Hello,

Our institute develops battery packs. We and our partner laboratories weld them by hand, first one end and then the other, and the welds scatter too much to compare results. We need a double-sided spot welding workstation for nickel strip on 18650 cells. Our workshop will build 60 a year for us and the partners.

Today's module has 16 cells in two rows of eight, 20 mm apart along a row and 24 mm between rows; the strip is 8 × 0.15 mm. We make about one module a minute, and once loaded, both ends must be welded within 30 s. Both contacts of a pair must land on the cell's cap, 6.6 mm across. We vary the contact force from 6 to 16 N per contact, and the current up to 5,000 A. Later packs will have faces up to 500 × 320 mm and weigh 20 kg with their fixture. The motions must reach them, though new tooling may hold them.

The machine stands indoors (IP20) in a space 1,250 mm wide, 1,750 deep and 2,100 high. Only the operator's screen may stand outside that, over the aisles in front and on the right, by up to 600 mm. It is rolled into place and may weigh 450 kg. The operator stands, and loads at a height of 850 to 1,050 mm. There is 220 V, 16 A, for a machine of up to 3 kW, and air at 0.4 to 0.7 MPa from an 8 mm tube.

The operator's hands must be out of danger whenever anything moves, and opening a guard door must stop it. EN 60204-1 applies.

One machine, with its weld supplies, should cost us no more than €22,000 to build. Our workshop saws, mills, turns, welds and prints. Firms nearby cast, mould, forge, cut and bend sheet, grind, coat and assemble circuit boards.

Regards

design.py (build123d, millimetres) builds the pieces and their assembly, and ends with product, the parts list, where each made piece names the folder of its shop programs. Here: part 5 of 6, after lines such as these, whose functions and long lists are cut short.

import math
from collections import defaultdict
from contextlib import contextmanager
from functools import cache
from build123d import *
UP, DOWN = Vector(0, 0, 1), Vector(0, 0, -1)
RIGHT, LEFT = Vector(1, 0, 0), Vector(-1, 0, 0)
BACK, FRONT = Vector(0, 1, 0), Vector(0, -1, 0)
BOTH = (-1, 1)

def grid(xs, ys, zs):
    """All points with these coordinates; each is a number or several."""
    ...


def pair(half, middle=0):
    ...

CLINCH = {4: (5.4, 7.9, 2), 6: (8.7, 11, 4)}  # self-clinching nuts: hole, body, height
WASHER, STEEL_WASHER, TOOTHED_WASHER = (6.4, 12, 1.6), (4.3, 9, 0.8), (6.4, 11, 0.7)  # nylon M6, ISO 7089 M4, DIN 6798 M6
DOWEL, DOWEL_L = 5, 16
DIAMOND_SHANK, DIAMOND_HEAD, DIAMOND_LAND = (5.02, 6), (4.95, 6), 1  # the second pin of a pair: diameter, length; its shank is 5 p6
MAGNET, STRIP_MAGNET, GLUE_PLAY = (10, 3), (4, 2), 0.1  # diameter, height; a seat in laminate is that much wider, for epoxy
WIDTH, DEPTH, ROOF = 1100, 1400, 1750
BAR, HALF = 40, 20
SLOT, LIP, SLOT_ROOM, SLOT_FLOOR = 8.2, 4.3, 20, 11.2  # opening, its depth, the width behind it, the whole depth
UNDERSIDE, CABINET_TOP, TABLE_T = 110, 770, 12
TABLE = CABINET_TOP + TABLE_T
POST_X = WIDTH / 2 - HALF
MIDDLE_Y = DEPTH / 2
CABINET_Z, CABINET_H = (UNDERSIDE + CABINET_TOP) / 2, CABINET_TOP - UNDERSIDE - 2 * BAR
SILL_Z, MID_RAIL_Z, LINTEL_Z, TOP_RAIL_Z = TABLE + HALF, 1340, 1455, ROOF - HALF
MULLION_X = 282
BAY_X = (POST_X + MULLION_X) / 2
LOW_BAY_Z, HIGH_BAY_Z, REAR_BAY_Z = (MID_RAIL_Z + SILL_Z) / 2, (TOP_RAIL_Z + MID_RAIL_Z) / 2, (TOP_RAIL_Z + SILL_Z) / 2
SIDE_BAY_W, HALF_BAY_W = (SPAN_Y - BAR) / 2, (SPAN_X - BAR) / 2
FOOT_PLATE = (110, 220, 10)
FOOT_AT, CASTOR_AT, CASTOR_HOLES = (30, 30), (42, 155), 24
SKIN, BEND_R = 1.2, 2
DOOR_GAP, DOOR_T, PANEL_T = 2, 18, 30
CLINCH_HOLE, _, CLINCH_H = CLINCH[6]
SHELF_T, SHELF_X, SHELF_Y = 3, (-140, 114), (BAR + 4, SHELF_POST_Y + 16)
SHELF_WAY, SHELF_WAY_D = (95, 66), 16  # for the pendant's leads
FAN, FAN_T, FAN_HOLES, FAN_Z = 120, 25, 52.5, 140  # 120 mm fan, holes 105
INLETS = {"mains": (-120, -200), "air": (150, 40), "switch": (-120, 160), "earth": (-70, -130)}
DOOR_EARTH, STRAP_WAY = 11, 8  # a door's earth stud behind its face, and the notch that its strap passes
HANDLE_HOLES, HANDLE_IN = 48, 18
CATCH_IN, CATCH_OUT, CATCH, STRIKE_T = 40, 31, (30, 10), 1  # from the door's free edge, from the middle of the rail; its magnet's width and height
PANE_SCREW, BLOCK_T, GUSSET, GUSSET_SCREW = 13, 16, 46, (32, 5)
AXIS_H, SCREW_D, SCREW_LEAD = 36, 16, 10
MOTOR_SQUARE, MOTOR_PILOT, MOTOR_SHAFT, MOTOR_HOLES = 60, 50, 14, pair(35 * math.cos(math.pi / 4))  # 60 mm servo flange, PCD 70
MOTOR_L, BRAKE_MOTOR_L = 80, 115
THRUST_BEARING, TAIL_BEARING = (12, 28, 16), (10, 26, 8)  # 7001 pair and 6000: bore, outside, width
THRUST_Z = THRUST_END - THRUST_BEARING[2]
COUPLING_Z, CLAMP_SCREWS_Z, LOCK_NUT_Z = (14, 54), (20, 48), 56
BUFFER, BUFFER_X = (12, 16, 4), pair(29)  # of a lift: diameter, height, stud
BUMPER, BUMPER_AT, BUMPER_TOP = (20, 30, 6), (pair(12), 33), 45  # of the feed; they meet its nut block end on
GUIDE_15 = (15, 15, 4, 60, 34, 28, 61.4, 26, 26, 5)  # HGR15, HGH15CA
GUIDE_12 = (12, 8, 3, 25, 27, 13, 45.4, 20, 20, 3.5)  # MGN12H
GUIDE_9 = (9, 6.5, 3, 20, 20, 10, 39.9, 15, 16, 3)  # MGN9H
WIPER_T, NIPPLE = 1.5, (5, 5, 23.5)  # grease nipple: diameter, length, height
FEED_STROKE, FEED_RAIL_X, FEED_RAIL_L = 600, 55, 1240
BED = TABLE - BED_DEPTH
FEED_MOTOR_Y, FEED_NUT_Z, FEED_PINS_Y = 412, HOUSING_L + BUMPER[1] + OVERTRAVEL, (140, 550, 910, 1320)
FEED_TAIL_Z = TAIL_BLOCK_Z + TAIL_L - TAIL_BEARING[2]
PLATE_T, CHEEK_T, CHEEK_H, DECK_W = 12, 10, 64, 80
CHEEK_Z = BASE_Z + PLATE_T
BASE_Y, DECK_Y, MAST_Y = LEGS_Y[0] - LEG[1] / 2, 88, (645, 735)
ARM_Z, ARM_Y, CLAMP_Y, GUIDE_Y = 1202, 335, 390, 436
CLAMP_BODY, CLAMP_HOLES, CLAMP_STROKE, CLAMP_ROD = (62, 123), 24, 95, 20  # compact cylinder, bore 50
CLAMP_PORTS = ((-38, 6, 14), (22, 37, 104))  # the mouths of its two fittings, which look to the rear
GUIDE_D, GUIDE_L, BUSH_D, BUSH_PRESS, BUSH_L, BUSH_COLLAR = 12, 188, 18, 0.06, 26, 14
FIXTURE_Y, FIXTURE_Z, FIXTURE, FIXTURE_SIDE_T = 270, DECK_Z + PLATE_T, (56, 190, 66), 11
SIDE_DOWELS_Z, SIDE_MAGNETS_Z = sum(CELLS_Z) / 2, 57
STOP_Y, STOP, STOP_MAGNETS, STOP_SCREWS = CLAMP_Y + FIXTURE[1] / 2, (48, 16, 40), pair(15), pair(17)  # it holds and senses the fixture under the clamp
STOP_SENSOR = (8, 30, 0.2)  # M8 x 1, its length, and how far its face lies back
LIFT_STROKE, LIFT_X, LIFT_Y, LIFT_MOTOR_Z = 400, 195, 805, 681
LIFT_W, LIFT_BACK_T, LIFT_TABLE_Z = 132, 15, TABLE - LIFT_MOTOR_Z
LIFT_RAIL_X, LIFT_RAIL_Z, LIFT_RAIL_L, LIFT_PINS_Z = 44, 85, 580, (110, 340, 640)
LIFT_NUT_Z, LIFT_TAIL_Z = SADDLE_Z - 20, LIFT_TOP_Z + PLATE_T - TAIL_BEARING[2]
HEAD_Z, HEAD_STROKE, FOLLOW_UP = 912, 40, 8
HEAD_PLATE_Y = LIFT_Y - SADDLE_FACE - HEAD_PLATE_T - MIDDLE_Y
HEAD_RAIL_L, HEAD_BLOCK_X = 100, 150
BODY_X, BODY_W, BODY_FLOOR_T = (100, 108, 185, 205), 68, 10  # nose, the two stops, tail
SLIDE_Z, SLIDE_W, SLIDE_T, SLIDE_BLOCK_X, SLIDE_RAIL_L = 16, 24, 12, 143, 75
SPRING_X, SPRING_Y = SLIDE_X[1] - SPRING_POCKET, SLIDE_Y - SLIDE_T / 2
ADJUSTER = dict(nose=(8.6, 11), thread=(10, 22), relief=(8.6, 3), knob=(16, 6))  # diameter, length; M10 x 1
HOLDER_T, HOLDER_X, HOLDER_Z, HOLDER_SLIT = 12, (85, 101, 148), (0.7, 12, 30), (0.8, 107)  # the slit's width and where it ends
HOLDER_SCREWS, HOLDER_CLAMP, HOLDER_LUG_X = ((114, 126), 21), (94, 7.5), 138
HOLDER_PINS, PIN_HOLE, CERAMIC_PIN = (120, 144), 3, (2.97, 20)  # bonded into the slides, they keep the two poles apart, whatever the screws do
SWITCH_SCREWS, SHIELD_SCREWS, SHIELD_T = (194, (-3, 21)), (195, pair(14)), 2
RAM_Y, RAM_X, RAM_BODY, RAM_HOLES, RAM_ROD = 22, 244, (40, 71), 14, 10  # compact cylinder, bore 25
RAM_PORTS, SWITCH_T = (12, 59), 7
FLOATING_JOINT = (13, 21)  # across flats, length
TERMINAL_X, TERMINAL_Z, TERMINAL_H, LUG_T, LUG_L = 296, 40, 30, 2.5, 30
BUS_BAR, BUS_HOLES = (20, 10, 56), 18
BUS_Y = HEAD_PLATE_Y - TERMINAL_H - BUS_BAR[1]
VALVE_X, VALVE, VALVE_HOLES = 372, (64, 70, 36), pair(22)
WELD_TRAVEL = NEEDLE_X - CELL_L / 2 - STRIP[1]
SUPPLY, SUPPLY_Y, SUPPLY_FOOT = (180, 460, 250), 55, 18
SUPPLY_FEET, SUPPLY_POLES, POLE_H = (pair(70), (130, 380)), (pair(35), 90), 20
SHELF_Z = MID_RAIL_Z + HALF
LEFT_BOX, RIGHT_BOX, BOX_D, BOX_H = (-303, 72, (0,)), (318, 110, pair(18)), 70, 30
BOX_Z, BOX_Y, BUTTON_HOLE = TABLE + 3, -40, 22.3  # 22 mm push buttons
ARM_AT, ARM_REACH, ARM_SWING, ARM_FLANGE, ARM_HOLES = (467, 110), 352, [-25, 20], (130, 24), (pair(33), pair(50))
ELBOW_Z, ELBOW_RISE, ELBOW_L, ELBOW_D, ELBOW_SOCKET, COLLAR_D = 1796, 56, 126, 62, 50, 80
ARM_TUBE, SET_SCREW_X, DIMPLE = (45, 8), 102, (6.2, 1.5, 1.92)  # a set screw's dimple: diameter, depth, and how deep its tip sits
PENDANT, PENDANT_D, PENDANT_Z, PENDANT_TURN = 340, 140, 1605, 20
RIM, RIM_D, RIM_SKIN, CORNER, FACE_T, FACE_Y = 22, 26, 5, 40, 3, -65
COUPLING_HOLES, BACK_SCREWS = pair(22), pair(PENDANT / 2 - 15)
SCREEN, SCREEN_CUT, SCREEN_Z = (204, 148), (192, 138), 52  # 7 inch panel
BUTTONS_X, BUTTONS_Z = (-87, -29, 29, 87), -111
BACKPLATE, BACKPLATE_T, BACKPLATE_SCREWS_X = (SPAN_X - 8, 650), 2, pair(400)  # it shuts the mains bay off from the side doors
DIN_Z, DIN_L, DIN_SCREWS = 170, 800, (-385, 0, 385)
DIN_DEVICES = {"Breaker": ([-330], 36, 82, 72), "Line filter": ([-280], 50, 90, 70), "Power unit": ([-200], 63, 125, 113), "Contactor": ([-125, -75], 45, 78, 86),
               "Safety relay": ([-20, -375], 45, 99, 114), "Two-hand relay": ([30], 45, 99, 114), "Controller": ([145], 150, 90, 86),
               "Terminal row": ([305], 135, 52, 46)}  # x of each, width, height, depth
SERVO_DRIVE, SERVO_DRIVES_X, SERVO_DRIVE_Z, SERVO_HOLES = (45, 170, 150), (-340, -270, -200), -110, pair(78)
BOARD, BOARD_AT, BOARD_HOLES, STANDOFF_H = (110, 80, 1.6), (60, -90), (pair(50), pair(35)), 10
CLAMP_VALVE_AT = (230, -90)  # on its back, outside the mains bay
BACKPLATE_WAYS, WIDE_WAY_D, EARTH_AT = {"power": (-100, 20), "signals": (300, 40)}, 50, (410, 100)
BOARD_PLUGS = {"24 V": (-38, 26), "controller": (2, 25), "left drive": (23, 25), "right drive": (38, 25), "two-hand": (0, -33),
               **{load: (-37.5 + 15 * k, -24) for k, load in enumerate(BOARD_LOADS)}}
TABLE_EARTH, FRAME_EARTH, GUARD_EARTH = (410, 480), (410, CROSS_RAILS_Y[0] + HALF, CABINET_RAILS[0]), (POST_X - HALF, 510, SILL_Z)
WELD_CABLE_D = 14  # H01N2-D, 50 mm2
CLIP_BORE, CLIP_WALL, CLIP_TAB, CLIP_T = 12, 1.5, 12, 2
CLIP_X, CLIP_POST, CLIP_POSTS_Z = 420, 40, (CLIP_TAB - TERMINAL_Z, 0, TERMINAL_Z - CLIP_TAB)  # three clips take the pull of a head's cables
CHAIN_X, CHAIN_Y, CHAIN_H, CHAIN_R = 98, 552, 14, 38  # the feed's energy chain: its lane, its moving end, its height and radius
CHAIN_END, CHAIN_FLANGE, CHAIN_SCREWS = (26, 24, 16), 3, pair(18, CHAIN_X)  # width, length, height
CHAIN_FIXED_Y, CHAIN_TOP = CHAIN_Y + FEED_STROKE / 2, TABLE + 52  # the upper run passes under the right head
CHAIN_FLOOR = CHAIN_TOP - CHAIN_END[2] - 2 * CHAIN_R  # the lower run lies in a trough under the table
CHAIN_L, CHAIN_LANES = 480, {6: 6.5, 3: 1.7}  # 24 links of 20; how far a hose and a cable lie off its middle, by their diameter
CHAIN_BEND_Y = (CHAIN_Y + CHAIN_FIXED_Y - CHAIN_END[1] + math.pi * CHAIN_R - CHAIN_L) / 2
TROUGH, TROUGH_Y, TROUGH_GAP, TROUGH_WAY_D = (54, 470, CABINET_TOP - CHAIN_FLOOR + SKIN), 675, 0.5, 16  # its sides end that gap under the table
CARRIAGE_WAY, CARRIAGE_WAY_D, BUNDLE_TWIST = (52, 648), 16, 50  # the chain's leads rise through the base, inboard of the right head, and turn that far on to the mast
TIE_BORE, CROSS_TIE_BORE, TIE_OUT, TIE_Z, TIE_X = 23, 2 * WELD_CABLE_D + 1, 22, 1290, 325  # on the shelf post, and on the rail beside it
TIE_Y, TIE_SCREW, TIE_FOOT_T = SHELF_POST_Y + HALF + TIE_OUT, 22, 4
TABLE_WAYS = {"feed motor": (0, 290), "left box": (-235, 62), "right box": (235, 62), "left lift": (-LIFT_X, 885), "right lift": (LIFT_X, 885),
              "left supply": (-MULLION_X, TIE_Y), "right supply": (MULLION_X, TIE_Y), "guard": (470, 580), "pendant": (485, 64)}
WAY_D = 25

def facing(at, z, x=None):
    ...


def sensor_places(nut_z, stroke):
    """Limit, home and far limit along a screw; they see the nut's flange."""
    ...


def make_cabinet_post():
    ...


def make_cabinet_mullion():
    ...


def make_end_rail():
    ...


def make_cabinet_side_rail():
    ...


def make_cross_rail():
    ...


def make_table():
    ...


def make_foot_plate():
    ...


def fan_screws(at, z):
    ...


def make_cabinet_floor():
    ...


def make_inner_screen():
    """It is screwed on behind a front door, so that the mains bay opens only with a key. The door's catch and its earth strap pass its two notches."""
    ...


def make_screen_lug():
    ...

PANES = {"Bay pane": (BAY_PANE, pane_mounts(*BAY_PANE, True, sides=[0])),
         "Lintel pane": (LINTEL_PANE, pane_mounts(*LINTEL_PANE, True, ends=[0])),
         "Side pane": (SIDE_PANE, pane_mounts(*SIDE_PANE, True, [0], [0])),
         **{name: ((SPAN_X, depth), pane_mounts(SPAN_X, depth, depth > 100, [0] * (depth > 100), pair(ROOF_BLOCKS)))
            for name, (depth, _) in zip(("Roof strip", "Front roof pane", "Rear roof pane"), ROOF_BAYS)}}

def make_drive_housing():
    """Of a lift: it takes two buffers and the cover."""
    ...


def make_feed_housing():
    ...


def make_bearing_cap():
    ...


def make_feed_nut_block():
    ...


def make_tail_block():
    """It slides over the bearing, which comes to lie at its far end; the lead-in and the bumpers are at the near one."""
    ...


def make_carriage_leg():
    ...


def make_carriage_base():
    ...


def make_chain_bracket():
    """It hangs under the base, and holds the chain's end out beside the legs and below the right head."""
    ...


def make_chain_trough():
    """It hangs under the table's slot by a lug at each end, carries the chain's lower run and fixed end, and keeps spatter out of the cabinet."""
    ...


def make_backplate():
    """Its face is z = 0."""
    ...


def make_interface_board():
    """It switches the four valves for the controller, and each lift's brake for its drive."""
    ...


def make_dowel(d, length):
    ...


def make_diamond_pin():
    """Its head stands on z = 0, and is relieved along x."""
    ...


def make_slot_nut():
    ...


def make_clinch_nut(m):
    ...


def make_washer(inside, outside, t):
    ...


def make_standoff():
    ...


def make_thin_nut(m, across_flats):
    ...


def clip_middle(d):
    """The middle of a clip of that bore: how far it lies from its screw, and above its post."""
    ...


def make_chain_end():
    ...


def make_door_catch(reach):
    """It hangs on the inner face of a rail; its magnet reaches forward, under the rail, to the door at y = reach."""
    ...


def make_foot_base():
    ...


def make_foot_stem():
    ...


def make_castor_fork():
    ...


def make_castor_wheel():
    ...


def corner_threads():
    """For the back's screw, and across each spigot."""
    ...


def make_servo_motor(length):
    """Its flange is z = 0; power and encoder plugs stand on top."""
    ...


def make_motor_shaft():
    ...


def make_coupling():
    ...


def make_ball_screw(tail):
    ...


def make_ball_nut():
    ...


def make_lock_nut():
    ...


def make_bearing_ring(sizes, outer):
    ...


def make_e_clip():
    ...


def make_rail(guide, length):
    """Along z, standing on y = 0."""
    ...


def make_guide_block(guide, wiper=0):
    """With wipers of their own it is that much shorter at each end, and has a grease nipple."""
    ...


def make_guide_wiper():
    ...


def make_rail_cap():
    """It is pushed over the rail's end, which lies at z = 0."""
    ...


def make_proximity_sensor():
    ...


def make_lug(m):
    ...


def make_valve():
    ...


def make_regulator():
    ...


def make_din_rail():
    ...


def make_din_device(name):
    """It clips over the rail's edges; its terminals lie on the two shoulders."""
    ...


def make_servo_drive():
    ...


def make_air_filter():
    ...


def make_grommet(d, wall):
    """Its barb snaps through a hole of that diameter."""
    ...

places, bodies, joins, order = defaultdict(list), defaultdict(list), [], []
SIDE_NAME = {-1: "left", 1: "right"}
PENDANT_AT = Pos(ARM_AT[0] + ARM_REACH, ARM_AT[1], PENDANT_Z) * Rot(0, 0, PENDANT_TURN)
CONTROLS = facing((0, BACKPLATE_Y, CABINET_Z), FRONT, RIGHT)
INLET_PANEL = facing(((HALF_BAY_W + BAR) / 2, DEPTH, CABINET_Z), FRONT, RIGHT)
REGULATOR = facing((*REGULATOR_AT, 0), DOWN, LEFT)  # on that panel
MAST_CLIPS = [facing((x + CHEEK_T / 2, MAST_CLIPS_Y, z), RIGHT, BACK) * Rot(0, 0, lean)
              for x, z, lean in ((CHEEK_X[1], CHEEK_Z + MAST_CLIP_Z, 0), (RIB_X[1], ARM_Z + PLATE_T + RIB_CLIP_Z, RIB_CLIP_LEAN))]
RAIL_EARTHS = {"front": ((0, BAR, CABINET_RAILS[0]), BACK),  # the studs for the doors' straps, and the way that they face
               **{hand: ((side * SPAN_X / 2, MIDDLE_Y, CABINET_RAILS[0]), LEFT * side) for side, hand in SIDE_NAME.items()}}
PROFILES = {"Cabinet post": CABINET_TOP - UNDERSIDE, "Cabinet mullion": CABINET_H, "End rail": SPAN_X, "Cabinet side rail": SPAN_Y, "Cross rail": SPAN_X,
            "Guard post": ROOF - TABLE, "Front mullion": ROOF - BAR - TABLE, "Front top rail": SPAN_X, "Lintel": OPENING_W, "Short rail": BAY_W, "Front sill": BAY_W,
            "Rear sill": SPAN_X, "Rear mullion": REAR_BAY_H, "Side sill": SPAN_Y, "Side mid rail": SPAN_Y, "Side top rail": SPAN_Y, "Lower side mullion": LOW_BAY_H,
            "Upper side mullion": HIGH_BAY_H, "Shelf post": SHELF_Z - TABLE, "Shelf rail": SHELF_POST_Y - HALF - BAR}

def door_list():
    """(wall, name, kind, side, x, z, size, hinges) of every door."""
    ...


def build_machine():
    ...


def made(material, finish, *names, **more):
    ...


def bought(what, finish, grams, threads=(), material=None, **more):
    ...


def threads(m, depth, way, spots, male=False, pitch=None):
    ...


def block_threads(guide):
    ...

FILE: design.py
def piece_list():
    silver, white, teal, black, grey = "#d6d6da anodised aluminium", "#eeebe4 paint", "#3fa8a2 clear plastic", "#1b1b1d plastic", "#6c6f76 plastic"
    light, steel, red, origin = "#e2e0de paint", "steel", "#e2452c plastic", [(0, 0, 0)]
    hinge, castor, foot = "aluminium hinge for 40 mm profile, 58 x 48", "swivel castor 75 mm, 150 kg", "levelling foot 90 mm, M16"
    swivel_, supply = "support arm swivel elbow for 45 mm tube, with friction brake and stop", "transistor weld supply 220 V 300 VA, 5000 A"
    panel, station = "touch panel 7 inch 24 V 5 W, with spring clips", "push button box for 22 mm buttons, with one open and one closed contact each"
    stop, carriage = "emergency stop head 22 mm with 40 mm mushroom, latching, twist to release", "linear guide ball carriage HGH15CA"
    knob = "rotary knob with 22 mm collar, two detents and stops 90 degrees apart, lockable"
    clamp, ram = (f"compact air cylinder, bore {bore_}, stroke {stroke}, with two reed switches and throttles" for bore_, stroke in ((50, CLAMP_STROKE), (25, HEAD_STROKE)))
    pieces = {
        **made("aluminium 6063-T6", silver, *PROFILES, *[f"{door} door {bar_}" for door in ("Control", "Guard", "Rear") for bar_ in ("rail", "stile", "hinge stile")],
               "Pendant top", "Pendant side", "Pendant bottom", "Pendant grip", "Arm tube"),
        **made("aluminium 6061-T6", "#454b50 anodised aluminium", "Table"),
        **made("aluminium 6061-T6", silver, "Drive housing", "Feed housing", "Bearing cap", "Feed nut block", "Lift nut block", "Tail block", "Carriage leg", "Carriage base", "Carriage cheek",
               "Chain bracket", "Deck", "Mast front", "Mast cheek", "Clamp arm", "Clamp rib", "Pad plate", "Lift back", "Lift brace", "Saddle", "Lift top", "Needle slide", "Cylinder bracket"),
        **made("aluminium 6061-T6", silver, "Fixture stop", threads=threads(STOP_SENSOR[0], STOP[1], BACK, [(0, 0, SIDE_DOWELS_Z)], pitch=1)),
        **made("aluminium 6061-T6", silver, "Head body", threads=threads(10, BODY_X[3] - BODY_X[2], LEFT, grid(BODY_X[3], SPRING_Y, pair(SLIDE_Z)), pitch=1)),
        **made("aluminium 6061-T6", "#55595c anodised aluminium", "Head plate"),
        **made("aluminium 5052-H32", silver, "Lift cover", "Lift side cover", "Head shield", "Pendant face", "Pendant back", "Shelf"),
        **made("steel DC01", white, "Front door", "Side door", "Side panel", "Fan panel", "Inlet panel", "Cabinet floor"),
        **made("galvanised steel DX51D", "zinc steel", "Backplate", "Inner screen", "Chain trough"),
        **made("mild steel S235", "zinc steel", "Screen lug"),
        **made("mild steel S235", "#1b1b1d paint", "Foot plate", threads=threads(16, FOOT_PLATE[2], UP, [(*FOOT_AT, 0)])),
        **made("stainless steel 304", "stainless steel", "Left box bracket", "Right box bracket"),
        **made("stainless steel 304", "stainless steel", "Force adjuster", threads=threads(*ADJUSTER["thread"], UP, [(0, 0, ADJUSTER["nose"][1])], True, 1)),
        **made("acrylic", teal, *PANES, "Control door pane", "Guard door pane", "Rear door pane"),
        **made("phenolic laminate", black, "Fixture body"),
        **made("phenolic laminate", "#e6e6e8 plastic", "Fixture side"),
        **made("phenolic laminate", "#9a5a24 plastic", "Insulator", "Holder sleeve"),
        **made("copper", "copper", "Upper holder", "Lower holder", "Bus bar"),
        **made("phosphor bronze", "bronze", "Guide bush"),
        **made("spring steel", steel, "Force spring"),
        **made("rubber", "#b5b04e rubber", "Clamp pad"),  # urethane
        **made("FR4", "green", "Interface board"),
        "Set screw": {"bought": "ISO4026 M6x10"}, f"Dowel {DOWEL}x{DOWEL_L}": {"bought": f"ISO2338 {DOWEL}x{DOWEL_L}"}, **{f"Clinch nut M{m}": {"bought": f"CLINCH M{m}"} for m in CLINCH},
        "Nylon washer": {"bought": "NYLON M6"}, "Washer M4": {"bought": "ISO7089 M4"}, "Adjuster nut": {"bought": "ISO4035 M10x1"}, "Sensor nut": {"bought": "ISO4035 M8x1"},
        "Magnet": {"bought": "MAGNET {}x{}".format(*MAGNET)}, "Strip magnet": {"bought": "MAGNET {}x{}".format(*STRIP_MAGNET)},
        "Toothed washer": bought("serrated lock washer DIN 6798 A 6.4", "zinc steel", 0.4, material="steel"),
        "Needle": bought("welding needle 3 x 100 with offset tip, alumina-strengthened copper C15760", "copper", 6, material="copper"),
        "Diamond pin": bought("ground diamond locating pin, shank {} p6 x {}, head {} x {}".format(DOWEL, DIAMOND_SHANK[1], *DIAMOND_HEAD), steel, 1.5, material="hardened shaft steel"),
        "Ceramic pin": bought("ground zirconia pin {} x {}".format(*CERAMIC_PIN), "#f2f0e8 plastic", 0.8),
        "Standoff": {"bought": f"STANDOFF M3x{STANDOFF_H}"}, "Foot nut": {"bought": "ISO4035 M16"}, "E-clip": {"bought": "DIN6799 8"},
        "Tail bearing outer": {"bought": "BEARING 6000"}, "Tail bearing inner": {"bought": "BEARING 6000"},
        "Cell": {"bought": "CELL 18650", "finish": "#4f9a58 plastic", "prop": True},
        "Nickel strip": bought("nickel strip 8 x 0.15", steel, 2, prop=True),
        "Slot nut": bought("hammer nut M6 for 8 mm slot, serrated to bite through the anodising", "zinc steel", 4, threads(6, 5, DOWN, [(0, 0, -LIP)]), "steel"),
        "Post cap": bought("end cap for 40 x 40 profile, with barbed peg", black, 6, material="PA6"),
        "Joining plate": bought("joining plate 30 x 70 for 40 mm profile", "zinc steel", 60),
        "Corner block": bought("corner panel block M6 for 8 mm slot", silver, 40, threads(6, BLOCK_T, BACK, [(PANE_SCREW, HALF - BLOCK_T / 2, PANE_SCREW)])),
        "Edge block": bought("twist-in panel clip M6 for 8 mm slot", "#5aa0d8 plastic", 10, threads(6, BLOCK_T, BACK, [(0, -BLOCK_T / 2, PANE_SCREW)])),
        "Tie block": bought("screw-on cable tie block for 8 mm slot", black, 7), "Cross tie block": bought("screw-on cable tie block for 8 mm slot, tie across", black, 7),
        "Cable clip": bought(f"rubber-lined cable clamp {CLIP_BORE} mm, DIN 3016", black, 5),
        "Weld cable clip": bought(f"rubber-lined cable clamp {WELD_CABLE_D} mm, DIN 3016", black, 6),
        "Clip post": bought(f"hexagon spacer M5 x {CLIP_POST}, male and female", "zinc steel", 17, threads(5, 8, DOWN, origin, True) + threads(5, 10, DOWN, [(0, 0, CLIP_POST)]), "steel"),
        "Chain end": bought(f"end bracket with strain relief, for energy chain 10 x 20, R{CHAIN_R}", black, 8),
        "Hinge frame leaf": bought(hinge, light, 22), "Hinge door leaf": bought(hinge, light, 18),
        "Guard catch": bought("coded safety door switch 24 V, two channels, with holding magnet", grey, 45),
        "Guard actuator": bought("coded magnet actuator for a safety door switch", grey, 18), "Door catch": bought("magnetic door catch", grey, 22),
        "Long door catch": bought("magnetic door catch, long reach", grey, 30),
        "Door strike": bought("self-adhesive steel strike plate", "zinc steel", 2, material="steel"),
        "Door pull": bought("snap-in recessed pull 106 x 40 for sheet", "#c4c4c8 plastic", 18, material="ABS"),
        "Pane pull": bought("snap-in recessed pull 106 x 40 for 4 mm panes", "#c4c4c8 plastic", 18, material="ABS"),
        "Bow handle": bought("bow handle, holes 96", "chrome", 35, threads(4, 8.5, FRONT, grid(0, 0, pair(HANDLE_HOLES)))),
        "Corner cleat": bought("corner cleat 10 x 14 for door profile", "aluminium", 25, material="aluminium"),
        "Foot base": bought(foot, "#2a2a2c plastic", 130), "Foot stem": bought(foot, "zinc steel", 200, threads(16, 80, DOWN, [(0, 0, 135)], True)),
        "Castor fork": bought(castor, "zinc steel", 330), "Castor wheel": bought(castor, black, 140),
        "Button bezel": bought("push button head 22 mm", "chrome", 14, threads(22, 16, DOWN, origin, True, 1)),
        "Contact block": bought("contact block 22 mm, normally open, 24 V 2 A", black, 30, threads(22, 16, DOWN, origin, pitch=1)),
        "Main switch": bought("cam switch 2 pole 250 V 20 A, for a 22 mm head", black, 110, threads(22, 16, DOWN, origin, pitch=1)),
        "Green lens": bought("push button cap, green", "#3f9d68 plastic", 3), "White lens": bought("push button cap, white", "#ecebee plastic", 3),
        "Yellow lens": bought("push button cap, yellow", "#f2d84e plastic", 3), "Stop mushroom": bought(stop, "#e0483c plastic", 15),
        "Stop head": bought(stop, "chrome", 22, threads(22, 16, DOWN, origin, True, 1)),
        "Stop contacts": bought("emergency stop contact block 22 mm, two normally closed, direct opening, 24 V 2 A", black, 35, threads(22, 16, DOWN, origin, pitch=1)),
        "Main knob": bought(knob, "#d23a2e plastic", 15), "Knob collar": bought(knob, "#f2d84e plastic", 20, threads(22, 16, DOWN, origin, True, 1)),
        "Touch panel": bought(panel, "#6b6a70 plastic", 480), "Touch glass": bought(panel, "#c5c9d2 plastic", 40),
        "Pendant corner": bought("corner for 140 mm control box profile", "#70737a paint", 210, [thread for holes in corner_threads() for thread in threads(4, 11, *holes)]),
        "Grip end": bought("handle bracket for 20 mm tube, with barbed peg", grey, 20, threads(5, 14, RIGHT, origin)),
        "Arm base": bought(swivel_, light, 650), "Elbow": bought(swivel_, light, 600, threads(6, 8.4, DOWN, [(SET_SCREW_X, 0, ELBOW_RISE + ELBOW_D / 2)])),
        "Elbow cover": bought(swivel_, "#ee5a2e plastic", 15), "Clamp lever": bought(swivel_, black, 30, threads(8, 11, LEFT, [(COLLAR_D / 2 - 1, 0, -8)], True)),
        "Pendant coupling": bought(swivel_, light, 260, threads(6, 14, UP, grid(COUPLING_HOLES, COUPLING_HOLES, PENDANT_Z + PENDANT / 2 - ELBOW_Z))
                                   + threads(8, 13, LEFT, [(COLLAR_D / 2 - 1, 0, -8)])),
        "Thrust bearing outer": bought("angular contact ball bearing pair 7001 DB", steel, 30), "Thrust bearing inner": bought("angular contact ball bearing pair 7001 DB", steel, 14),
        "Lock nut": bought("bearing lock nut M12 x 1 with set screw", "blackened steel", 14, threads(12, THRUST_Z - LOCK_NUT_Z, UP, [(0, 0, LOCK_NUT_Z)], pitch=1)),
        "Coupling": bought("double disc coupling 32 x 40 with clamp hubs, 14 to 10", "aluminium", 70),
        "Feed rail": bought(f"linear guide rail HGR15 x {FEED_RAIL_L}", steel, 1800, material="hardened shaft steel"),
        "Lift rail": bought(f"linear guide rail HGR15 x {LIFT_RAIL_L}", steel, 830, material="hardened shaft steel"),
        "Guide block": bought(carriage, steel, 176, block_threads(GUIDE_15)), "Guide wiper": bought(carriage, red, 2), "Rail cap": bought("push-on end cap for 15 mm guide rail", red, 2),
        "Head rail": bought(f"linear guide rail MGN12 x {HEAD_RAIL_L}", steel, 65), "Head guide block": bought("linear guide ball carriage MGN12H", steel, 54, block_threads(GUIDE_12)),
        "Needle rail": bought(f"linear guide MGN9H x {SLIDE_RAIL_L}", steel, 29), "Needle guide block": bought(f"linear guide MGN9H x {SLIDE_RAIL_L}", steel, 26, block_threads(GUIDE_9)),
        **{name: bought(f"urethane buffer {d} x {height}, M{m} stud", black, grams, threads(m, 1.6 * m, DOWN, origin, True))
           for name, (d, height, m), grams in (("Bumper", BUMPER, 14), ("Buffer", BUFFER, 3))},
        "Fixture sensor": bought("inductive proximity sensor M8, 24 V, 1.5 mm, flush", "chrome", 12, threads(*STOP_SENSOR[:2], UP, origin, True, 1)),
        "Proximity sensor": bought("inductive proximity sensor 24 V, 2.5 mm", "#e0b020 plastic", 10),
        "Clamp cylinder": bought(clamp, "#c6c7c2 paint", 1000, threads(8, 16, UP, grid(pair(CLAMP_HOLES), pair(CLAMP_HOLES), 0))),
        "Clamp piston rod": bought(clamp, "chrome", 520, threads(10, 15, UP, origin)),
        "Guide rod": bought(f"ground shaft 12 g6 x {GUIDE_L}, one end tapped M6", "chrome", 165, threads(6, 15, UP, origin), "hardened shaft steel"),
        "Head cylinder": bought(ram, "aluminium", 220),
        "Head piston rod": bought(ram, "chrome", 70, threads(6, 11, UP, [(0, 0, BODY_X[3] + FLOATING_JOINT[1] - RAM_X)])),
        "Floating joint": bought("floating joint M6 for a compact cylinder", steel, 24, threads(6, 11, DOWN, origin, True) + threads(6, 9, UP, [(0, 0, FLOATING_JOINT[1])], True)),
        "Force switch": bought("photoelectric slot sensor 24 V", black, 6),
        "Earth lug": bought("earth lug M6 with toothed lock washer", "copper", 12), "Door earth lug": bought("earth lug M4 with toothed lock washer", "copper", 5),
        "Lug M6": bought("copper cable lug M6", "copper", 12), "Lug M8": bought("copper cable lug M8, 50 mm2", "copper", 20),
        "Terminal post": bought("standoff insulator 30 mm, M8", "#8e2f24 plastic", 35, threads(8, 9, DOWN, origin, True) + threads(8, 14, DOWN, [(0, 0, TERMINAL_H)])),
        "Valve": bought("solenoid valve 5/2 on sub-base, 24 V 3 W", "#b9bcc0 paint", 190), "Regulator": bought("filter regulator G1/4 with gauge, 8 mm push-in inlet, dump valve 24 V and three-way outlet", "#b9bcc0 paint", 480),
        "Supply case": bought(supply, "#e9ece8 paint", 26300), "Supply bezel": bought(supply, "#2462b4 plastic", 60), "Supply display": bought(supply, "#15191a plastic", 120),
        "Supply keys": bought(supply, "#64788a plastic", 20), "Supply switch": bought(supply, black, 10), "Supply foot": bought(supply, black, 20, threads(6, 14, UP, origin)),
        "Supply pole": bought(supply, "copper", 110, threads(8, 17, DOWN, [(0, 0, POLE_H)])),
        "DIN rail": bought(f"DIN rail 35 x 7.5 x {DIN_L}", "zinc steel", 270),
        "Breaker": bought("circuit breaker with 30 mA residual current trip (RCBO), 2 pole 230 V 16 A, IP20", "#e8e8e8 plastic", 220), "Line filter": bought("line filter 230 V 20 A, IP20", "zinc steel", 450),
        "Power unit": bought("power supply 230 V to 24 V 5 A, IP20", "zinc steel", 650), "Contactor": bought("contactor 230 V 18 A with mirror contact, coil 24 V, IP20", grey, 380),
        "Safety relay": bought("safety relay 24 V, two channels, for stop and doors, with contactor feedback", "#e6c320 plastic", 280),
        "Two-hand relay": bought("two-hand control relay 24 V, type III C, with instant and delayed contacts", "#e6c320 plastic", 260), "Controller": bought("PLC 24 V with three pulse outputs", "#35373b plastic", 650),
        "Terminal row": bought("row of terminal blocks 32 A with earth terminals, IP20", "#9a9da2 plastic", 260),
        "Servo drive": bought("servo drive 220 V 200 W, 1.6 A, 5 A peak, with safe torque off, limit inputs and brake output, IP20", "#2c2e33 plastic", 900),
        "Fan": bought("fan 120 mm 24 V 4 W", black, 190, threads(4, FAN_T, UP, fan_screws((0, 0), 0))), "Fan guard": bought("finger guard for a 120 mm fan", black, 25),
        "Air filter": bought("intake filter 120 mm with mat", black, 50),
        "Mains socket": bought("mains inlet socket, 3 pole 250 V 20 A, M20", black, 25, threads(20, 12, DOWN, origin, True, 1.5)), "Mains socket nut": bought("panel nut M20", black, 3, threads(20, 5, DOWN, origin, pitch=1.5)),
        "Socket hood": bought("insulating hood M20 with cable gland", black, 12, threads(20, 7, UP, origin, pitch=1.5)),
        "Switch shroud": bought("insulating terminal shroud for a 48 mm cam switch, IP42", black, 25),
        **{name: bought(f"snap-in cable grommet {d} mm", black, grams, material="PA6")
           for name, d, grams in (("Small grommet", SHELF_WAY_D, 0.7), ("Grommet", WAY_D, 2), ("Pendant grommet", WAY_D, 1.3), ("Panel grommet", WAY_D, 1), ("Wide grommet", WIDE_WAY_D, 2.5),
                                  ("Trough grommet", TROUGH_WAY_D, 0.6), ("Carriage grommet", CARRIAGE_WAY_D, 1.3))},
    }
    for axis, what, length, grams in (("Feed", "servo motor 200 W 220 V with 17 bit encoder", FEED_TAIL_Z, 950), ("Lift", "servo motor 200 W 220 V with 17 bit encoder and brake 24 V", LIFT_TAIL_Z, 1350)):
        screw = f"ball screw SFU1610 x {length - 28}, ends machined"
        pieces |= {f"{axis} motor": bought(what, "#1f2022 paint", grams), f"{axis} motor shaft": bought(what, steel, 105), f"{axis} nut": bought(screw, steel, 250),
                   f"{axis} screw": bought(screw, steel, round(1.4 * length), threads(12, THRUST_Z - LOCK_NUT_Z + 1, UP, [(0, 0, LOCK_NUT_Z - 1)], True, 1))}
    for hand, (_, width, buttons) in (("Left", LEFT_BOX), ("Right", RIGHT_BOX)):
        pieces |= {f"{hand} box base": bought(station, "#2b2b2d plastic", width, threads(4, 9, UP, grid(pair(width / 2 - 14), 0, 0))),
                   f"{hand} box lid": bought(station, "#f7a02c plastic", width, threads(22, 8, DOWN, grid(buttons, 0, 2 * BOX_H + 3), pitch=1))}
    for name in places:
        kind, _, size = name.rpartition(" ")
        if kind in SCREW_STANDARDS:
            pieces[name] = {"bought": f"{SCREW_STANDARDS[kind]} {size}", **({} if kind == "Cap screw" else {"finish": "zinc steel"})}
        if kind == "Slot strip":
            pieces[name] = bought(f"PVC cover strip for 8 mm slot, {size} long", black, round(0.025 * int(size)), material="PVC")
    return pieces


SCREW_STANDARDS = {"Cap screw": "ISO4762", "Button screw": "ISO7380", "Countersunk screw": "ISO10642"}

# ---------------------------------------------------------------- cables and tubes

cables, filled = [], defaultdict(list)
MAINS, SIGNAL, WELD, EARTH, AIR, BRAID = "black rubber", "#55585e plastic", "black rubber", "#8fb52a plastic", "#1b1b1d plastic", "copper"


def cable(d, finish, *route):
    """Straight runs with round corners. A body's name says what carries the points after it; the span that leads to them flexes."""
    runs, through = [("frame", [])], []
    for entry in route:
        if isinstance(entry, str):
            runs.append((entry, []))
        else:
            runs[-1][1].append(Vector(entry))
    for body, points in (run for run in runs if run[1]):
        legs = [b - a for a, b in zip(points, points[1:])]
        room = [leg.length * (0.95 if k in (0, len(legs) - 1) else 0.48) for k, leg in enumerate(legs)]
        marks = [(points[0], legs[0])]
        for k, corner in enumerate(points[1:-1]):
            back = min(4 * d * max(math.tan(math.radians(legs[k].get_angle(legs[k + 1])) / 2), 0.3), *room[k:k + 2])
            marks += [(corner - legs[k].normalized() * back, legs[k]), (corner + legs[k + 1].normalized() * back, legs[k + 1])]
        through += [[body, [round(v, 2) for v in at], [round(v, 3) for v in way.normalized()]] for at, way in [*marks, (points[-1], legs[-1])]]
    cables.append({"d": d, "finish": finish, "through": through})


def seen_from(place):
    return lambda x, y, z: (place * Pos(x, y, z)).position


on_backplate, on_inlet_panel, on_regulator, in_pendant = map(seen_from, (CONTROLS, INLET_PANEL, INLET_PANEL * REGULATOR, PENDANT_AT))
SERVO_PLUGS = {"mains": -58, "next": -45, "motor": -32, "encoder": -8, "torque off": 3, "next torque off": 10, "brake": 28, "near limit": 36, "far limit": 44, "pulses": 54}


def lane(name, d):
    """The next free place in a grommet, on a spiral from its middle."""
    before, (x, y) = filled[name], (TABLE_WAYS | BACKPLATE_WAYS | INLETS)[name]
    radius, angle = (0.62 * math.hypot(*before, d / 2) + d / 4) * bool(before), 2.4 * len(before)
    before.append(d)
    return x + radius * math.cos(angle), y + radius * math.sin(angle)


def terminal(name, row, unit=0):
    """The next free terminal on the upper (1) or lower (-1) shoulder of a unit on the rail."""
    xs, width, height, depth = DIN_DEVICES[name]
    filled[name, row, unit].append(name)
    return xs[unit] + 11 * (len(filled[name, row, unit]) - (width // 11 + 1) / 2), DIN_Z + row * 0.39 * height, 0.7 * depth


def servo_plug(axis, plug):
    return SERVO_DRIVES_X[axis], SERVO_DRIVE_Z + SERVO_PLUGS[plug], SERVO_DRIVE[2] + 12


def sensor_inputs(axis, row):
    """The limits stop the drive itself; the home sensor goes to the controller."""
    return servo_plug(axis, "near limit"), terminal("Controller", row), servo_plug(axis, "far limit")


def board_plug(name):
    return BOARD_AT[0] + BOARD_PLUGS[name][0], BOARD_AT[1] + BOARD_PLUGS[name][1], STANDOFF_H - BACKPLATE_T + BOARD[2]


def across(a, b, d):
    """From one point of the backplate to another, in front of its units."""
    out = max(a[2], b[2], 100) + 20 + 4 * d
    square = [(b[0], a[1], out)] * (min(abs(a[0] - b[0]), abs(a[1] - b[1])) > 9 * d)
    return [on_backplate(*spot) for spot in (a, (*a[:2], out), *square, (*b[:2], out), b)]


def link(d, finish, a, b):
    cable(d, finish, *across(a, b, d))


def behind(start, way, d, x, y):
    """From a terminal through the backplate, and on to below a place on the table."""
    route = across(start, (*lane(way, d), 0), d)[:-1]
    last = route[-1]
    return route + [(last.X, y, last.Z)] * (abs(last.X - x) > 9 * d) + [(x, y, last.Z)]


def upward(start, d, x, y):
    """From a terminal to below a place on the table that lies in front of the backplate."""
    out = on_backplate(*start[:2], max(start[2], 100) + 20 + 5 * d)
    low = CABINET_TOP - BAR - 4 * d
    return [on_backplate(*start), out, (out.X, out.Y, low), (x, y, low)]


def from_regulator(port, d):
    """From the regulator's outlet side in through the inlet panel."""
    start, way = on_regulator(*port), on_inlet_panel(*lane("air", d), 0)
    return [start, (start.X + 3 * d, start.Y, start.Z), (way.X, start.Y, way.Z), way + FRONT * 80]


def lug_end(at, outward, lead, m=6):
    """Where a wire enters a lug, after its last corner."""
    end = Vector(at) + outward * (m / 2 + 2.1) + lead * LUG_L
    return [end + lead * 30, end]


def wire_power():
    lead, inside = 10, DEPTH - SKIN - 42
    (x, _, socket_z), (_, _, switch_z) = (on_inlet_panel(*INLETS[name], 0) for name in ("mains", "switch"))
    cable(4, EARTH, *behind(terminal("Terminal row", -1), "power", 4, x, inside - 100), (x, inside - 100, socket_z - 6), (x, DEPTH - 12, socket_z - 6))
    cable(lead, MAINS, (x, DEPTH - 12, socket_z + 3), (x, inside - 65, socket_z + 3), (x, inside - 65, switch_z - 9), (x, inside, switch_z - 9))
    cable(lead, MAINS, *behind(terminal("Breaker", 1), "power", lead, x, inside - 160), (x, inside - 160, switch_z + 9), (x, inside, switch_z + 9))
    link(8, MAINS, terminal("Breaker", -1), terminal("Line filter", 1))
    link(8, MAINS, terminal("Line filter", -1), terminal("Terminal row", -1))
    link(7, MAINS, terminal("Terminal row", 1), terminal("Power unit", 1))
    link(8, MAINS, terminal("Terminal row", 1), terminal("Contactor", 1))
    link(8, MAINS, terminal("Contactor", -1), terminal("Contactor", 1, 1))
    link(7, MAINS, terminal("Contactor", -1, 1), servo_plug(2, "mains"))
    for axis in (2, 1):
        link(7, MAINS, servo_plug(axis, "next"), servo_plug(axis - 1, "mains"))
    for load in ("Controller", "Safety relay"):
        link(4, SIGNAL, terminal("Power unit", -1), terminal(load, 1))
    link(5, SIGNAL, terminal("Controller", -1), board_plug("controller"))
    x, y = 40 - (HALF_BAY_W + BAR) / 2, DEPTH - SKIN - FAN_T / 2
    cable(4, SIGNAL, *behind(terminal("Power unit", -1), "power", 4, x, y), (x, y, CABINET_Z + FAN_Z - FAN / 2))


def wire_safety():
    for load in (terminal("Contactor", 1), terminal("Contactor", 1, 1), terminal("Safety relay", 1, 1)):
        link(4, SIGNAL, terminal("Safety relay", -1), load)
    for load in (board_plug("24 V"), terminal("Two-hand relay", 1)):
        link(4, SIGNAL, terminal("Safety relay", -1, 1), load)
    for relay in ("Safety relay", "Two-hand relay"):
        link(4, SIGNAL, terminal(relay, 1), terminal("Controller", -1))
    for load in (servo_plug(2, "torque off"), board_plug("two-hand")):
        link(4, SIGNAL, terminal("Two-hand relay", -1), load)
    for axis in (2, 1):
        link(4, SIGNAL, servo_plug(axis, "next torque off"), servo_plug(axis - 1, "torque off"))


def wire_earth():
    def from_terminals(*route):
        x, y, _ = route[0]
        cable(4, EARTH, *behind(terminal("Terminal row", -1), "signals", 4, x, y), *route)

    turn, end = lug_end((*EARTH_AT, 0), UP, LEFT)
    cable(4, EARTH, on_backplate(*end), *across(tuple(turn), terminal("Terminal row", -1), 4))
    from_terminals(*lug_end(on_inlet_panel(*INLETS["earth"], SKIN + CLINCH_H), FRONT, RIGHT))
    from_terminals(*lug_end((*TABLE_EARTH, CABINET_TOP), DOWN, LEFT))
    from_terminals(*lug_end(FRAME_EARTH, BACK, UP))
    from_terminals((*lane("guard", 4), SILL_Z + 8), *lug_end(GUARD_EARTH, LEFT, BACK))
    studs = {name: lug_end(at, inward, UP) for name, (at, inward) in RAIL_EARTHS.items()}
    for hand in SIDE_NAME.values():
        from_terminals(*studs[hand])
    start, (turn, end) = terminal("Terminal row", -1), studs["front"]
    out, low = on_backplate(*start[:2], 140), turn.Z + 30
    cable(4, EARTH, on_backplate(*start), out, (out.X, out.Y, low), (turn.X, turn.Y + 40, low), (turn.X, turn.Y, low), end)
    for wall, name, kind, side, x, z, (_, height), _ in (door for door in door_list() if door[2] in ("Front door", "Side door")):
        door, foot, notch = seen_from(wall * Pos(x, 0, z)), -height / 2, -side * (STRAP_WAY + DOOR_GAP) / 2
        end = lug_end((-side * (DOOR_GAP + SKIN + CLINCH[4][2]), DOOR_EARTH, 0), LEFT * side, DOWN, 4)[1]
        if kind == "Front door":
            stud, way = studs["front"], [(-x + side * 40, 60, foot + 38), (notch - side * 50, 70, foot + 38), (notch, 70, foot + 3), (notch, 26, foot + 3)]
        else:
            stud, way = studs[name.split()[0]], [(-x + side * 40, 30, foot + 38), (end.X, 30, foot + 38)]
        cable(4, EARTH, *stud[::-1], *[door(*spot) for spot in way], door(*way[-1]) + UP * 30, name, door(*(end + DOWN * 60)), door(*end))


def wire_feed():
    link(5, SIGNAL, terminal("Controller", -1), servo_plug(0, "pulses"))
    top, rear = BED + AXIS_H + MOTOR_SQUARE / 2 + 5, FEED_MOTOR_Y - MOTOR_L
    x, y = lane("feed motor", 5)
    cable(5, SIGNAL, *upward(servo_plug(0, "encoder"), 5, x, y), (x, y, top), (x, rear + 4, top))
    x, y = lane("feed motor", 6)
    cable(6, MAINS, *upward(servo_plug(0, "motor"), 6, x, y), (x, y, TABLE + 25), (30, y + 14, top), (30, rear + 36, top), (10, rear + 36, top))
    for z, start in zip(sensor_places(FEED_NUT_Z, FEED_STROKE), sensor_inputs(0, -1)):
        cable(3, SIGNAL, *behind(start, "signals", 3, 0, FEED_MOTOR_Y + z), (0, FEED_MOTOR_Y + z, BED))


def wire_carriage():
    def in_chain(dx, before, after):
        """Forward through the fixed end, round the chain's bend, and rearward out of the moving end; the leads lie side by side on the line of its pins."""
        half = CHAIN_END[2] / 2
        return [*grid(CHAIN_X + dx, (CHAIN_FIXED_Y + before, CHAIN_FIXED_Y - CHAIN_END[1] / 2), CHAIN_FLOOR + half),
                "feed", *grid(CHAIN_X + dx, (CHAIN_BEND_Y, CHAIN_Y + after), CHAIN_TOP - half)]

    def in_bundle(way, d, side, *along):
        """Points along the grommet or a clip, on that side of its middle."""
        x, y, _ = side * ((CLIP_BORE - d) / 2 - 0.05)
        return [seen_from(way)(x, y, z) for z in along]

    cable(CHAIN_H, "#1b1b1d plastic", *in_chain(0, 0, 0))
    wall, way_z = TROUGH_Y + TROUGH[1] / 2, CABINET_TOP - TROUGH[2] / 2
    top, beside, sensor_z = ARM_Z + PLATE_T, DECK_W / 2 + 10, FIXTURE_Z + SIDE_DOWELS_Z
    low, high = [(x, CLAMP_Y + y, top + z) for x, y, z in CLAMP_PORTS]
    grommet, (tab, height) = Pos(*CARRIAGE_WAY) * Rot(0, 0, -BUNDLE_TWIST), clip_middle(CLIP_BORE)
    mast, rib = [facing(seen_from(clip)(tab, 0, height), clip.y_axis.direction, RIGHT) for clip in MAST_CLIPS]
    to_arm, to_sensor = top - mast.position.Z, sensor_z - mast.position.Z
    bow = grid(beside + 12, MAST_Y[1] + 20, (ARM_Z - 130, ARM_Z - 10))
    leads = [(6, AIR, 3.1, -1, BACK, [*in_bundle(mast, 6, BACK, 14), *bow, *in_bundle(rib, 6, BACK, -14, 64), (low[0], 640, top + 130), (low[0], 520, low[2]), low]),
             (6, AIR, -3.1, -1, FRONT, [*in_bundle(mast, 6, FRONT, to_arm), *in_bundle(rib, 6, FRONT, -16, 80), (6, 560, top + 138), (6, 475, high[2]), high]),
             (3, SIGNAL, 1.6, 4.3, RIGHT, [*in_bundle(mast, 3, RIGHT, to_arm), *in_bundle(rib, 3, RIGHT, -16, 14), (beside, CLAMP_Y, top + 60), (CLAMP_BODY[0] / 2, CLAMP_Y, top + 60)]),
             (3, SIGNAL, -1.6, 4.3, LEFT, [*in_bundle(mast, 3, LEFT, to_sensor), (beside, STOP_Y + 130, sensor_z), (0, STOP_Y + 80, sensor_z), (0, STOP_Y + sum(STOP_SENSOR[1:]) + 6, sensor_z)])]
    for k, (d, finish, dx, dz, side, end) in enumerate(leads):
        x, y = CHAIN_X + dx, wall + 45 + 7 * k
        if finish == AIR:
            outlet = on_backplate(CLAMP_VALVE_AT[0], CLAMP_VALVE_AT[1] + pair(8)[k], -BACKPLATE_T - VALVE[2])
            start = [outlet, (outlet.X, y, outlet.Z), (x, y, outlet.Z)]
        else:
            start = behind(terminal("Controller", 1), "signals", d, x, y)
        cable(d, finish, *start, *grid(x, (y, wall - 12), way_z + dz), *in_chain(math.copysign(CHAIN_LANES[d], dx), 22, 35),
              *in_bundle(grommet, d, side, CHAIN_TOP - CHAIN_END[2] / 2 + 7 * side.X, CHEEK_Z + 15 - 1.5 * side.Y), *in_bundle(mast, d, side, -19 - 1.5 * side.Y), *end)


def wire_lift(side):
    hand, axis = SIDE_NAME[side], 1 + (side > 0)
    link(5, SIGNAL, terminal("Controller", -1), servo_plug(axis, "pulses"))
    link(3, SIGNAL, servo_plug(axis, "brake"), board_plug(hand + " drive"))
    face, foot = LIFT_Y - MOTOR_SQUARE / 2 - 10, LIFT_MOTOR_Z - BRAKE_MOTOR_L
    for d, finish, start, dx, dz, y in ((5, SIGNAL, servo_plug(axis, "encoder"), 0, 12, 40), (6, MAINS, servo_plug(axis, "motor"), -4, 36, 55), (4, SIGNAL, board_plug(hand + " brake"), 4, 36, 65)):
        x = side * LIFT_X + dx
        cable(d, finish, *behind(start, "power", d, x, face - y), (x, face - y, foot + dz), (x, face, foot + dz))
    for z, start in zip(sensor_places(LIFT_NUT_Z, LIFT_STROKE), sensor_inputs(axis, 1)):
        x, y = lane(hand + " lift", 3)
        z += LIFT_MOTOR_Z
        cable(3, SIGNAL, *behind(start, "signals", 3, x, y), (x, y, z), (side * LIFT_X, LIFT_Y + AXIS_H + LIFT_BACK_T + 4, z), (side * LIFT_X, LIFT_Y + AXIS_H, z))

def wire_head(side):
    """560 mm of the lower weld cable and 500 of each other lead hang free between a tie at the shelf and a clip on the head plate; the head rises into that slack."""
    hand = SIDE_NAME[side]
    lift, head, rear, floor = hand + " lift", hand + " head", SUPPLY_Y + SUPPLY[1], SHELF_Z + SHELF_T + SUPPLY_FOOT
    clip_y, middle = HEAD_PLATE_Y - CLIP_POST - clip_middle(CLIP_BORE)[1], side * CLIP_TAB

    def at(x, y, z):
        return side * x, MIDDLE_Y + y, HEAD_Z + z

    def through_tie(z, dx, dy):
        return grid(side * (TIE_X + dx), TIE_Y + dy, (z, MID_RAIL_Z - 30))

    def through_clip(d, z, angle, clip=CLIP_BORE):
        """A lead lies against the clip's lining, that far round from the front."""
        y, off, angle = HEAD_PLATE_Y - CLIP_POST - clip_middle(clip)[1], max((clip - d) / 2 - 0.05, 0), math.radians(angle)
        return [lift, *[at(CLIP_X + dx, y - off * math.cos(angle), z + side * off * math.sin(angle)) for dx in (16, -14)]]

    for d, finish, start, way, out, z in ((7, MAINS, terminal("Contactor", -1, 1), "power", 470, 40), (4, SIGNAL, terminal("Controller", -1), "signals", 484, 200)):
        x, y = lane(hand + " supply", d)
        cable(d, finish, *behind(start, way, d, x, y), (x, y, floor + z), (side * 330, rear + 55, floor + z), (side * out, rear + 55, floor + z), (side * out, rear, floor + z))
    face, ram = HEAD_PLATE_Y - VALVE[2] + 6, RAM_Y - RAM_BODY[0] / 2
    inlet = [at(VALVE_X + 22, clip_y - 3, middle), at(VALVE_X + 22, face, side * 8)]
    coil = [at(VALVE_X, clip_y + 2, side * 16), at(VALVE_X - 24, clip_y + 2, side * 16), at(VALVE_X - 24, face, side * 10)]
    reed = [at(VALVE_X - 20, -20, side * 18), at(RAM_X + 36, -20, side * 10), at(RAM_X + 36, ram, side * 10)]
    for d, finish, start, angle, end in ((6, AIR, None, 0, inlet), (4, SIGNAL, board_plug(hand + " valve"), 150, coil), (4, SIGNAL, terminal("Controller", 1), 90, reed)):
        x, y = lane(hand + " supply", d)
        if finish == AIR:
            route = from_regulator((-22, 10 * side, 50), d)
            route += [(route[-1].X, y, route[-1].Z), (x, y, route[-1].Z)]
        else:
            route = behind(start, "signals", d, x, y)
        over, clipped = (x + side * 12, y + 40), through_clip(d, middle, angle)
        if finish == AIR:  # the tube starts its bend as it leaves the clip
            clipped.pop()
        cable(d, finish, *route, (x, y, MID_RAIL_Z), (*over, MID_RAIL_Z), (*over, MID_RAIL_Z - 50), *clipped, *end)
    for level, pole in zip((1, -1), SUPPLY_POLES[0]):
        lug, z = (side * (BAY_X + pole), rear + POLE_H + 6), level * TERMINAL_Z
        clip_z = level * (CLIP_POSTS_Z[-1] + clip_middle(WELD_CABLE_D)[0])
        cable(WELD_CABLE_D, WELD, (*lug, floor + SUPPLY_POLES[1] + LUG_L), (*lug, floor + 170), *through_tie(floor + 170, -(WELD_CABLE_D / 2 + 0.2) * level, 0),
              *through_clip(WELD_CABLE_D, clip_z, 0, WELD_CABLE_D), at(TERMINAL_X + BUS_HOLES + LUG_L, BUS_Y - 6, z))
        holder_z = level * (HOLDER_Z[2] + 5)
        cable(8, BRAID, f"{hand} {'upper' if level > 0 else 'lower'} needle", at(HOLDER_LUG_X, -LUG_L, holder_z), at(HOLDER_LUG_X, -LUG_L - 20, holder_z),
              lift, at(222, -50, z), at(222, BUS_Y - 6, z), at(TERMINAL_X - BUS_HOLES - LUG_L, BUS_Y - 6, z))
        x, z = 184 + 4 * level, level * (BODY_W + SWITCH_T) / 2
        socket, run = (BAY_X + 45 + 6 * level, floor + 225), 54 + 3 * level
        cable(4, SIGNAL, (side * socket[0], rear, socket[1]), (side * socket[0], rear + 40, socket[1]), *through_tie(socket[1], 0, 8 * level),
              *through_clip(4, middle, 240 + 30 * level), at(VALVE_X + 16 + 3 * level, -28, middle), at(VALVE_X + 16 + 3 * level, -28, run), at(290, -28, run),
              head, at(x + 30, -28, run + 14), at(x, -28, run + 14), at(x, -28, z), at(x, SWITCH_SCREWS[1][0] - 5, z))
        port = RAM_X + RAM_PORTS[level > 0]
        cable(4, AIR, lift, at(VALVE_X, HEAD_PLATE_Y - VALVE[2], 8 * level), at(VALVE_X, 6 * level - 40, 8 * level), at(port, 6 * level - 40, 0), at(port, ram - 12, 0))


def wire_air():
    coil, port = [on_backplate(CLAMP_VALVE_AT[0] + side * VALVE[0] / 2, CLAMP_VALVE_AT[1], -BACKPLATE_T - 15) for side in BOTH]
    route = from_regulator((-22, 0, 26), 6)
    x, _, z = route[-1]
    cable(6, AIR, *route, (x, port.Y + 80, z), (x, port.Y, port.Z), port)
    cable(4, SIGNAL, *behind(board_plug("clamp valve"), "signals", 4, coil.X - 25, coil.Y + 45), coil + (-25, 45, 0), coil + LEFT * 25, coil)
    route = from_regulator((-15, 45, 38), 4)
    cable(4, SIGNAL, *behind(board_plug("dump valve"), "signals", 4, route[-1].X, DEPTH - 160), *route[::-1])


def wire_operator():
    for side, (middle, width, _) in zip(BOTH, (LEFT_BOX, RIGHT_BOX)):
        for d, start, dz in [(5, terminal("Two-hand relay", 1), 0)] + [(3, terminal("Controller", -1), 4)] * (side > 0):  # the second is the yellow button's
            (x, y), gland = lane(SIDE_NAME[side] + " box", d), (BOX_Y + 10, BOX_Z + 18 + dz)
            cable(d, MAINS, *upward(start, d, x, y), (x, y, gland[1]), (x, *gland), (middle - side * (width / 2 + 10), *gland))
    panel_back, block_back = FACE_Y + 30, FACE_Y + FACE_T + 42
    for d, start, dy, end in ((7, terminal("Controller", 1), -4, [(0, 0, SCREEN_Z), (0, panel_back, SCREEN_Z)]),
                              (5, terminal("Safety relay", 1), 4, [(0, 8, 110), (BUTTONS_X[3], 10, 20), (BUTTONS_X[3], 10, BUTTONS_Z), (BUTTONS_X[3], block_back, BUTTONS_Z)])):
        (x, y), arm = lane("pendant", d), seen_from(Pos(ARM_AT[0], ARM_AT[1] + dy, ELBOW_Z))
        way = (BAY_X + SHELF_WAY[0], SHELF_WAY[1] + math.copysign(6.2 - d / 2, dy))
        cable(d, SIGNAL, *upward(start, d, x, y), (x, y, SILL_Z + 60), (*way, SILL_Z + 200), (*way, 1650), arm(0, 0, -106), arm(0, 0, -44),
              "arm", arm(0, 0, 4), arm(0, 0, 26), arm(30, 0, ELBOW_RISE), arm(ARM_REACH - 30, 0, ELBOW_RISE), arm(ARM_REACH, 0, 26), arm(ARM_REACH, 0, 4),
              "pendant", in_pendant(0, dy, PENDANT / 2 - 4), *[in_pendant(*spot) for spot in end])
    for x in BUTTONS_X[:3]:  # behind the panel they join spare cores of its cable, which lead to the controller
        cable(4, SIGNAL, "pendant", *[in_pendant(x, y, z) for y, z in ((panel_back, 0), (0, 0), (0, BUTTONS_Z), (block_back, BUTTONS_Z))])
    wall, rear, z, catch = POST_X - HALF - 3, DEPTH - BAR - 3, SILL_Z + CATCH_OUT, HALF + DOOR_GAP + CATCH_IN
    x, y = lane("guard", 3)
    cable(3, SIGNAL, *behind(terminal("Safety relay", 1), "signals", 3, x, y), (x, y, z), (x, MIDDLE_Y - catch - 8, z), (wall, MIDDLE_Y - catch - 8, z))
    cable(3, SIGNAL, *[(x, y, z) for x, y in ((8 - catch, rear), (8 - catch, rear - 13), (catch - 8, rear - 13), (catch - 8, rear))])
    for side in BOTH:
        near, far, out, low = MIDDLE_Y + catch - 8, MIDDLE_Y + catch + 8, side * (wall - 13), TABLE + 2
        cable(3, SIGNAL, (side * wall, DEPTH - near, z), (out, DEPTH - near, z), (out, near, z), (side * wall, near, z))
        cable(3, SIGNAL, (side * wall, far, z), (out, far, z), (out, far + 40, low), (out, rear - 13, low), (side * (catch + 60), rear - 13, low), (side * (catch + 8), rear - 13, z), (side * (catch + 8), rear, z))


def wire_control_doors():
    """Each switch's lead comes up behind the shelf post, and runs over the shelf beside the weld supply."""
    z = SHELF_Z + SHELF_T + 6
    for side in BOTH:
        (x, y), across_x = lane(SIDE_NAME[side] + " supply", 3), side * (MULLION_X + 18)
        cable(3, SIGNAL, *behind(terminal("Safety relay", 1, 1), "signals", 3, x, y), (x, y, z), (across_x, 60, z), (across_x, 60, HIGH_BAY_Z), (across_x, BAR + 3, HIGH_BAY_Z))


def cable_list():
    wire_power()
    wire_safety()
    wire_earth()
    wire_air()
    wire_feed()
    wire_carriage()
    for side in BOTH:
        wire_lift(side)
        wire_head(side)
    wire_operator()
    wire_control_doors()
    return cables


def weld(feed, lift):
    def heads(stroke, follow):
        return {**{f"{hand} head": stroke for hand in SIDE_NAME.values()}, **{f"{hand} {level} needle": follow for hand in SIDE_NAME.values() for level in ("upper", "lower")}}
    return [{"move": {"feed": feed, "left lift": lift, "right lift": lift}, "seconds": 0.6},
            {"move": heads(HEAD_STROKE, round(HEAD_STROKE - WELD_TRAVEL + 0.02, 2)), "seconds": 0.3}, {"move": heads(0, 0), "seconds": 0.3}]


if __name__ == "__main__":
    build_machine()
    assembly = Compound(children=[
        *[place * make_cross_rail() for place in places["Cross rail"]],  # Cross rail
        *[place * make_cabinet_mullion() for place in places["Cabinet mullion"]],  # Cabinet mullion
        *[place * make_cabinet_side_rail() for place in places["Cabinet side rail"]],  # Cabinet side rail
        *[place * make_cabinet_post() for place in places["Cabinet post"]],  # Cabinet post
        *[place * make_slot_nut() for place in places["Slot nut"]],  # Slot nut
        places["Backplate"][0] * make_backplate(),  # Backplate-1
        *[place * make_standoff() for place in places["Standoff"]],  # Standoff
        *[place * make_clinch_nut(4) for place in places["Clinch nut M4"]],  # Clinch nut M4
        places["DIN rail"][0] * make_din_rail(),  # DIN rail-1
        places["Breaker"][0] * make_din_device("Breaker"),  # Breaker-1
        places["Line filter"][0] * make_din_device("Line filter"),  # Line filter-1
        places["Power unit"][0] * make_din_device("Power unit"),  # Power unit-1
        *[place * make_din_device("Contactor") for place in places["Contactor"]],  # Contactor
        *[place * make_din_device("Safety relay") for place in places["Safety relay"]],  # Safety relay
        places["Two-hand relay"][0] * make_din_device("Two-hand relay"),  # Two-hand relay-1
        places["Controller"][0] * make_din_device("Controller"),  # Controller-1
        places["Terminal row"][0] * make_din_device("Terminal row"),  # Terminal row-1
        *[place * make_servo_drive() for place in places["Servo drive"]],  # Servo drive
        places["Interface board"][0] * make_interface_board(),  # Interface board-1
        *[place * make_valve() for place in places["Valve"]],  # Valve
        places["Regulator"][0] * make_regulator(),  # Regulator-1
        *[place * make_grommet(WIDE_WAY_D, BACKPLATE_T) for place in places["Wide grommet"]],  # Wide grommet
        *[place * make_clinch_nut(6) for place in places["Clinch nut M6"]],  # Clinch nut M6
        *[place * make_lug(6) for place in places["Earth lug"]],  # Earth lug
        *[place * make_end_rail() for place in places["End rail"]],  # End rail
        places["Cabinet floor"][0] * make_cabinet_floor(),  # Cabinet floor-1
        *[place * make_washer(*TOOTHED_WASHER) for place in places["Toothed washer"]],  # Toothed washer
        places["Air filter"][0] * make_air_filter(),  # Air filter-1
        *[place * make_foot_plate() for place in places["Foot plate"]],  # Foot plate
        *[place * make_castor_fork() for place in places["Castor fork"]],  # Castor fork
        *[place * make_castor_wheel() for place in places["Castor wheel"]],  # Castor wheel
        *[place * make_foot_base() for place in places["Foot base"]],  # Foot base
        *[place * make_foot_stem() for place in places["Foot stem"]],  # Foot stem
        *[place * make_thin_nut(16, 24) for place in places["Foot nut"]],  # Foot nut
        *[place * make_door_catch(SKIN) for place in places["Long door catch"]],  # Long door catch
        *[place * make_screen_lug() for place in places["Screen lug"]],  # Screen lug
        *[place * make_inner_screen() for place in places["Inner screen"]],  # Inner screen
        places["Table"][0] * make_table(),  # Table-1
        places["Chain trough"][0] * make_chain_trough(),  # Chain trough-1
        *[place * make_chain_end() for place in places["Chain end"]],  # Chain end
        places["Trough grommet"][0] * make_grommet(TROUGH_WAY_D, SKIN),  # Trough grommet-1
        *[place * make_grommet(WAY_D, TABLE_T) for place in places["Grommet"]],  # Grommet
        *[place * make_rail(GUIDE_15, FEED_RAIL_L) for place in places["Feed rail"]],  # Feed rail
        *[place * make_guide_block(GUIDE_15, WIPER_T) for place in places["Guide block"]],  # Guide block
        *[place * make_guide_wiper() for place in places["Guide wiper"]],  # Guide wiper
        *[place * make_rail_cap() for place in places["Rail cap"]],  # Rail cap
        *[place * make_proximity_sensor() for place in places["Proximity sensor"]],  # Proximity sensor
        *[place * make_dowel(DOWEL, DOWEL_L) for place in places["Dowel 5x16"]],  # Dowel 5x16
        *[place * make_diamond_pin() for place in places["Diamond pin"]],  # Diamond pin
        places["Feed housing"][0] * make_feed_housing(),  # Feed housing-1
        *[place * make_drive_housing() for place in places["Drive housing"]],  # Drive housing
        *[place * make_bearing_ring(THRUST_BEARING, True) for place in places["Thrust bearing outer"]],  # Thrust bearing outer
        *[place * make_bearing_ring(THRUST_BEARING, False) for place in places["Thrust bearing inner"]],  # Thrust bearing inner
        *[place * make_bearing_cap() for place in places["Bearing cap"]],  # Bearing cap
        places["Feed screw"][0] * make_ball_screw(FEED_TAIL_Z),  # Feed screw-1
        places["Feed nut"][0] * make_ball_nut(),  # Feed nut-1
        places["Feed nut block"][0] * make_feed_nut_block(),  # Feed nut block-1
        *[place * make_lock_nut() for place in places["Lock nut"]],  # Lock nut
        *[place * make_coupling() for place in places["Coupling"]],  # Coupling
        places["Feed motor"][0] * make_servo_motor(MOTOR_L),  # Feed motor-1
        places["Feed motor shaft"][0] * make_motor_shaft(),  # Feed motor shaft-1
        places["Tail block"][0] * make_tail_block(),  # Tail block-1
        *[place * make_bearing_ring(TAIL_BEARING, True) for place in places["Tail bearing outer"]],  # Tail bearing outer
        *[place * make_bearing_ring(TAIL_BEARING, False) for place in places["Tail bearing inner"]],  # Tail bearing inner
        *[place * make_e_clip() for place in places["E-clip"]],  # E-clip
        *[place * make_carriage_leg() for place in places["Carriage leg"]],  # Carriage leg
        places["Carriage base"][0] * make_carriage_base(),  # Carriage base-1
        places["Carriage grommet"][0] * make_grommet(CARRIAGE_WAY_D, PLATE_T),  # Carriage grommet-1
        places["Chain bracket"][0] * make_chain_bracket(),  # Chain bracket-1
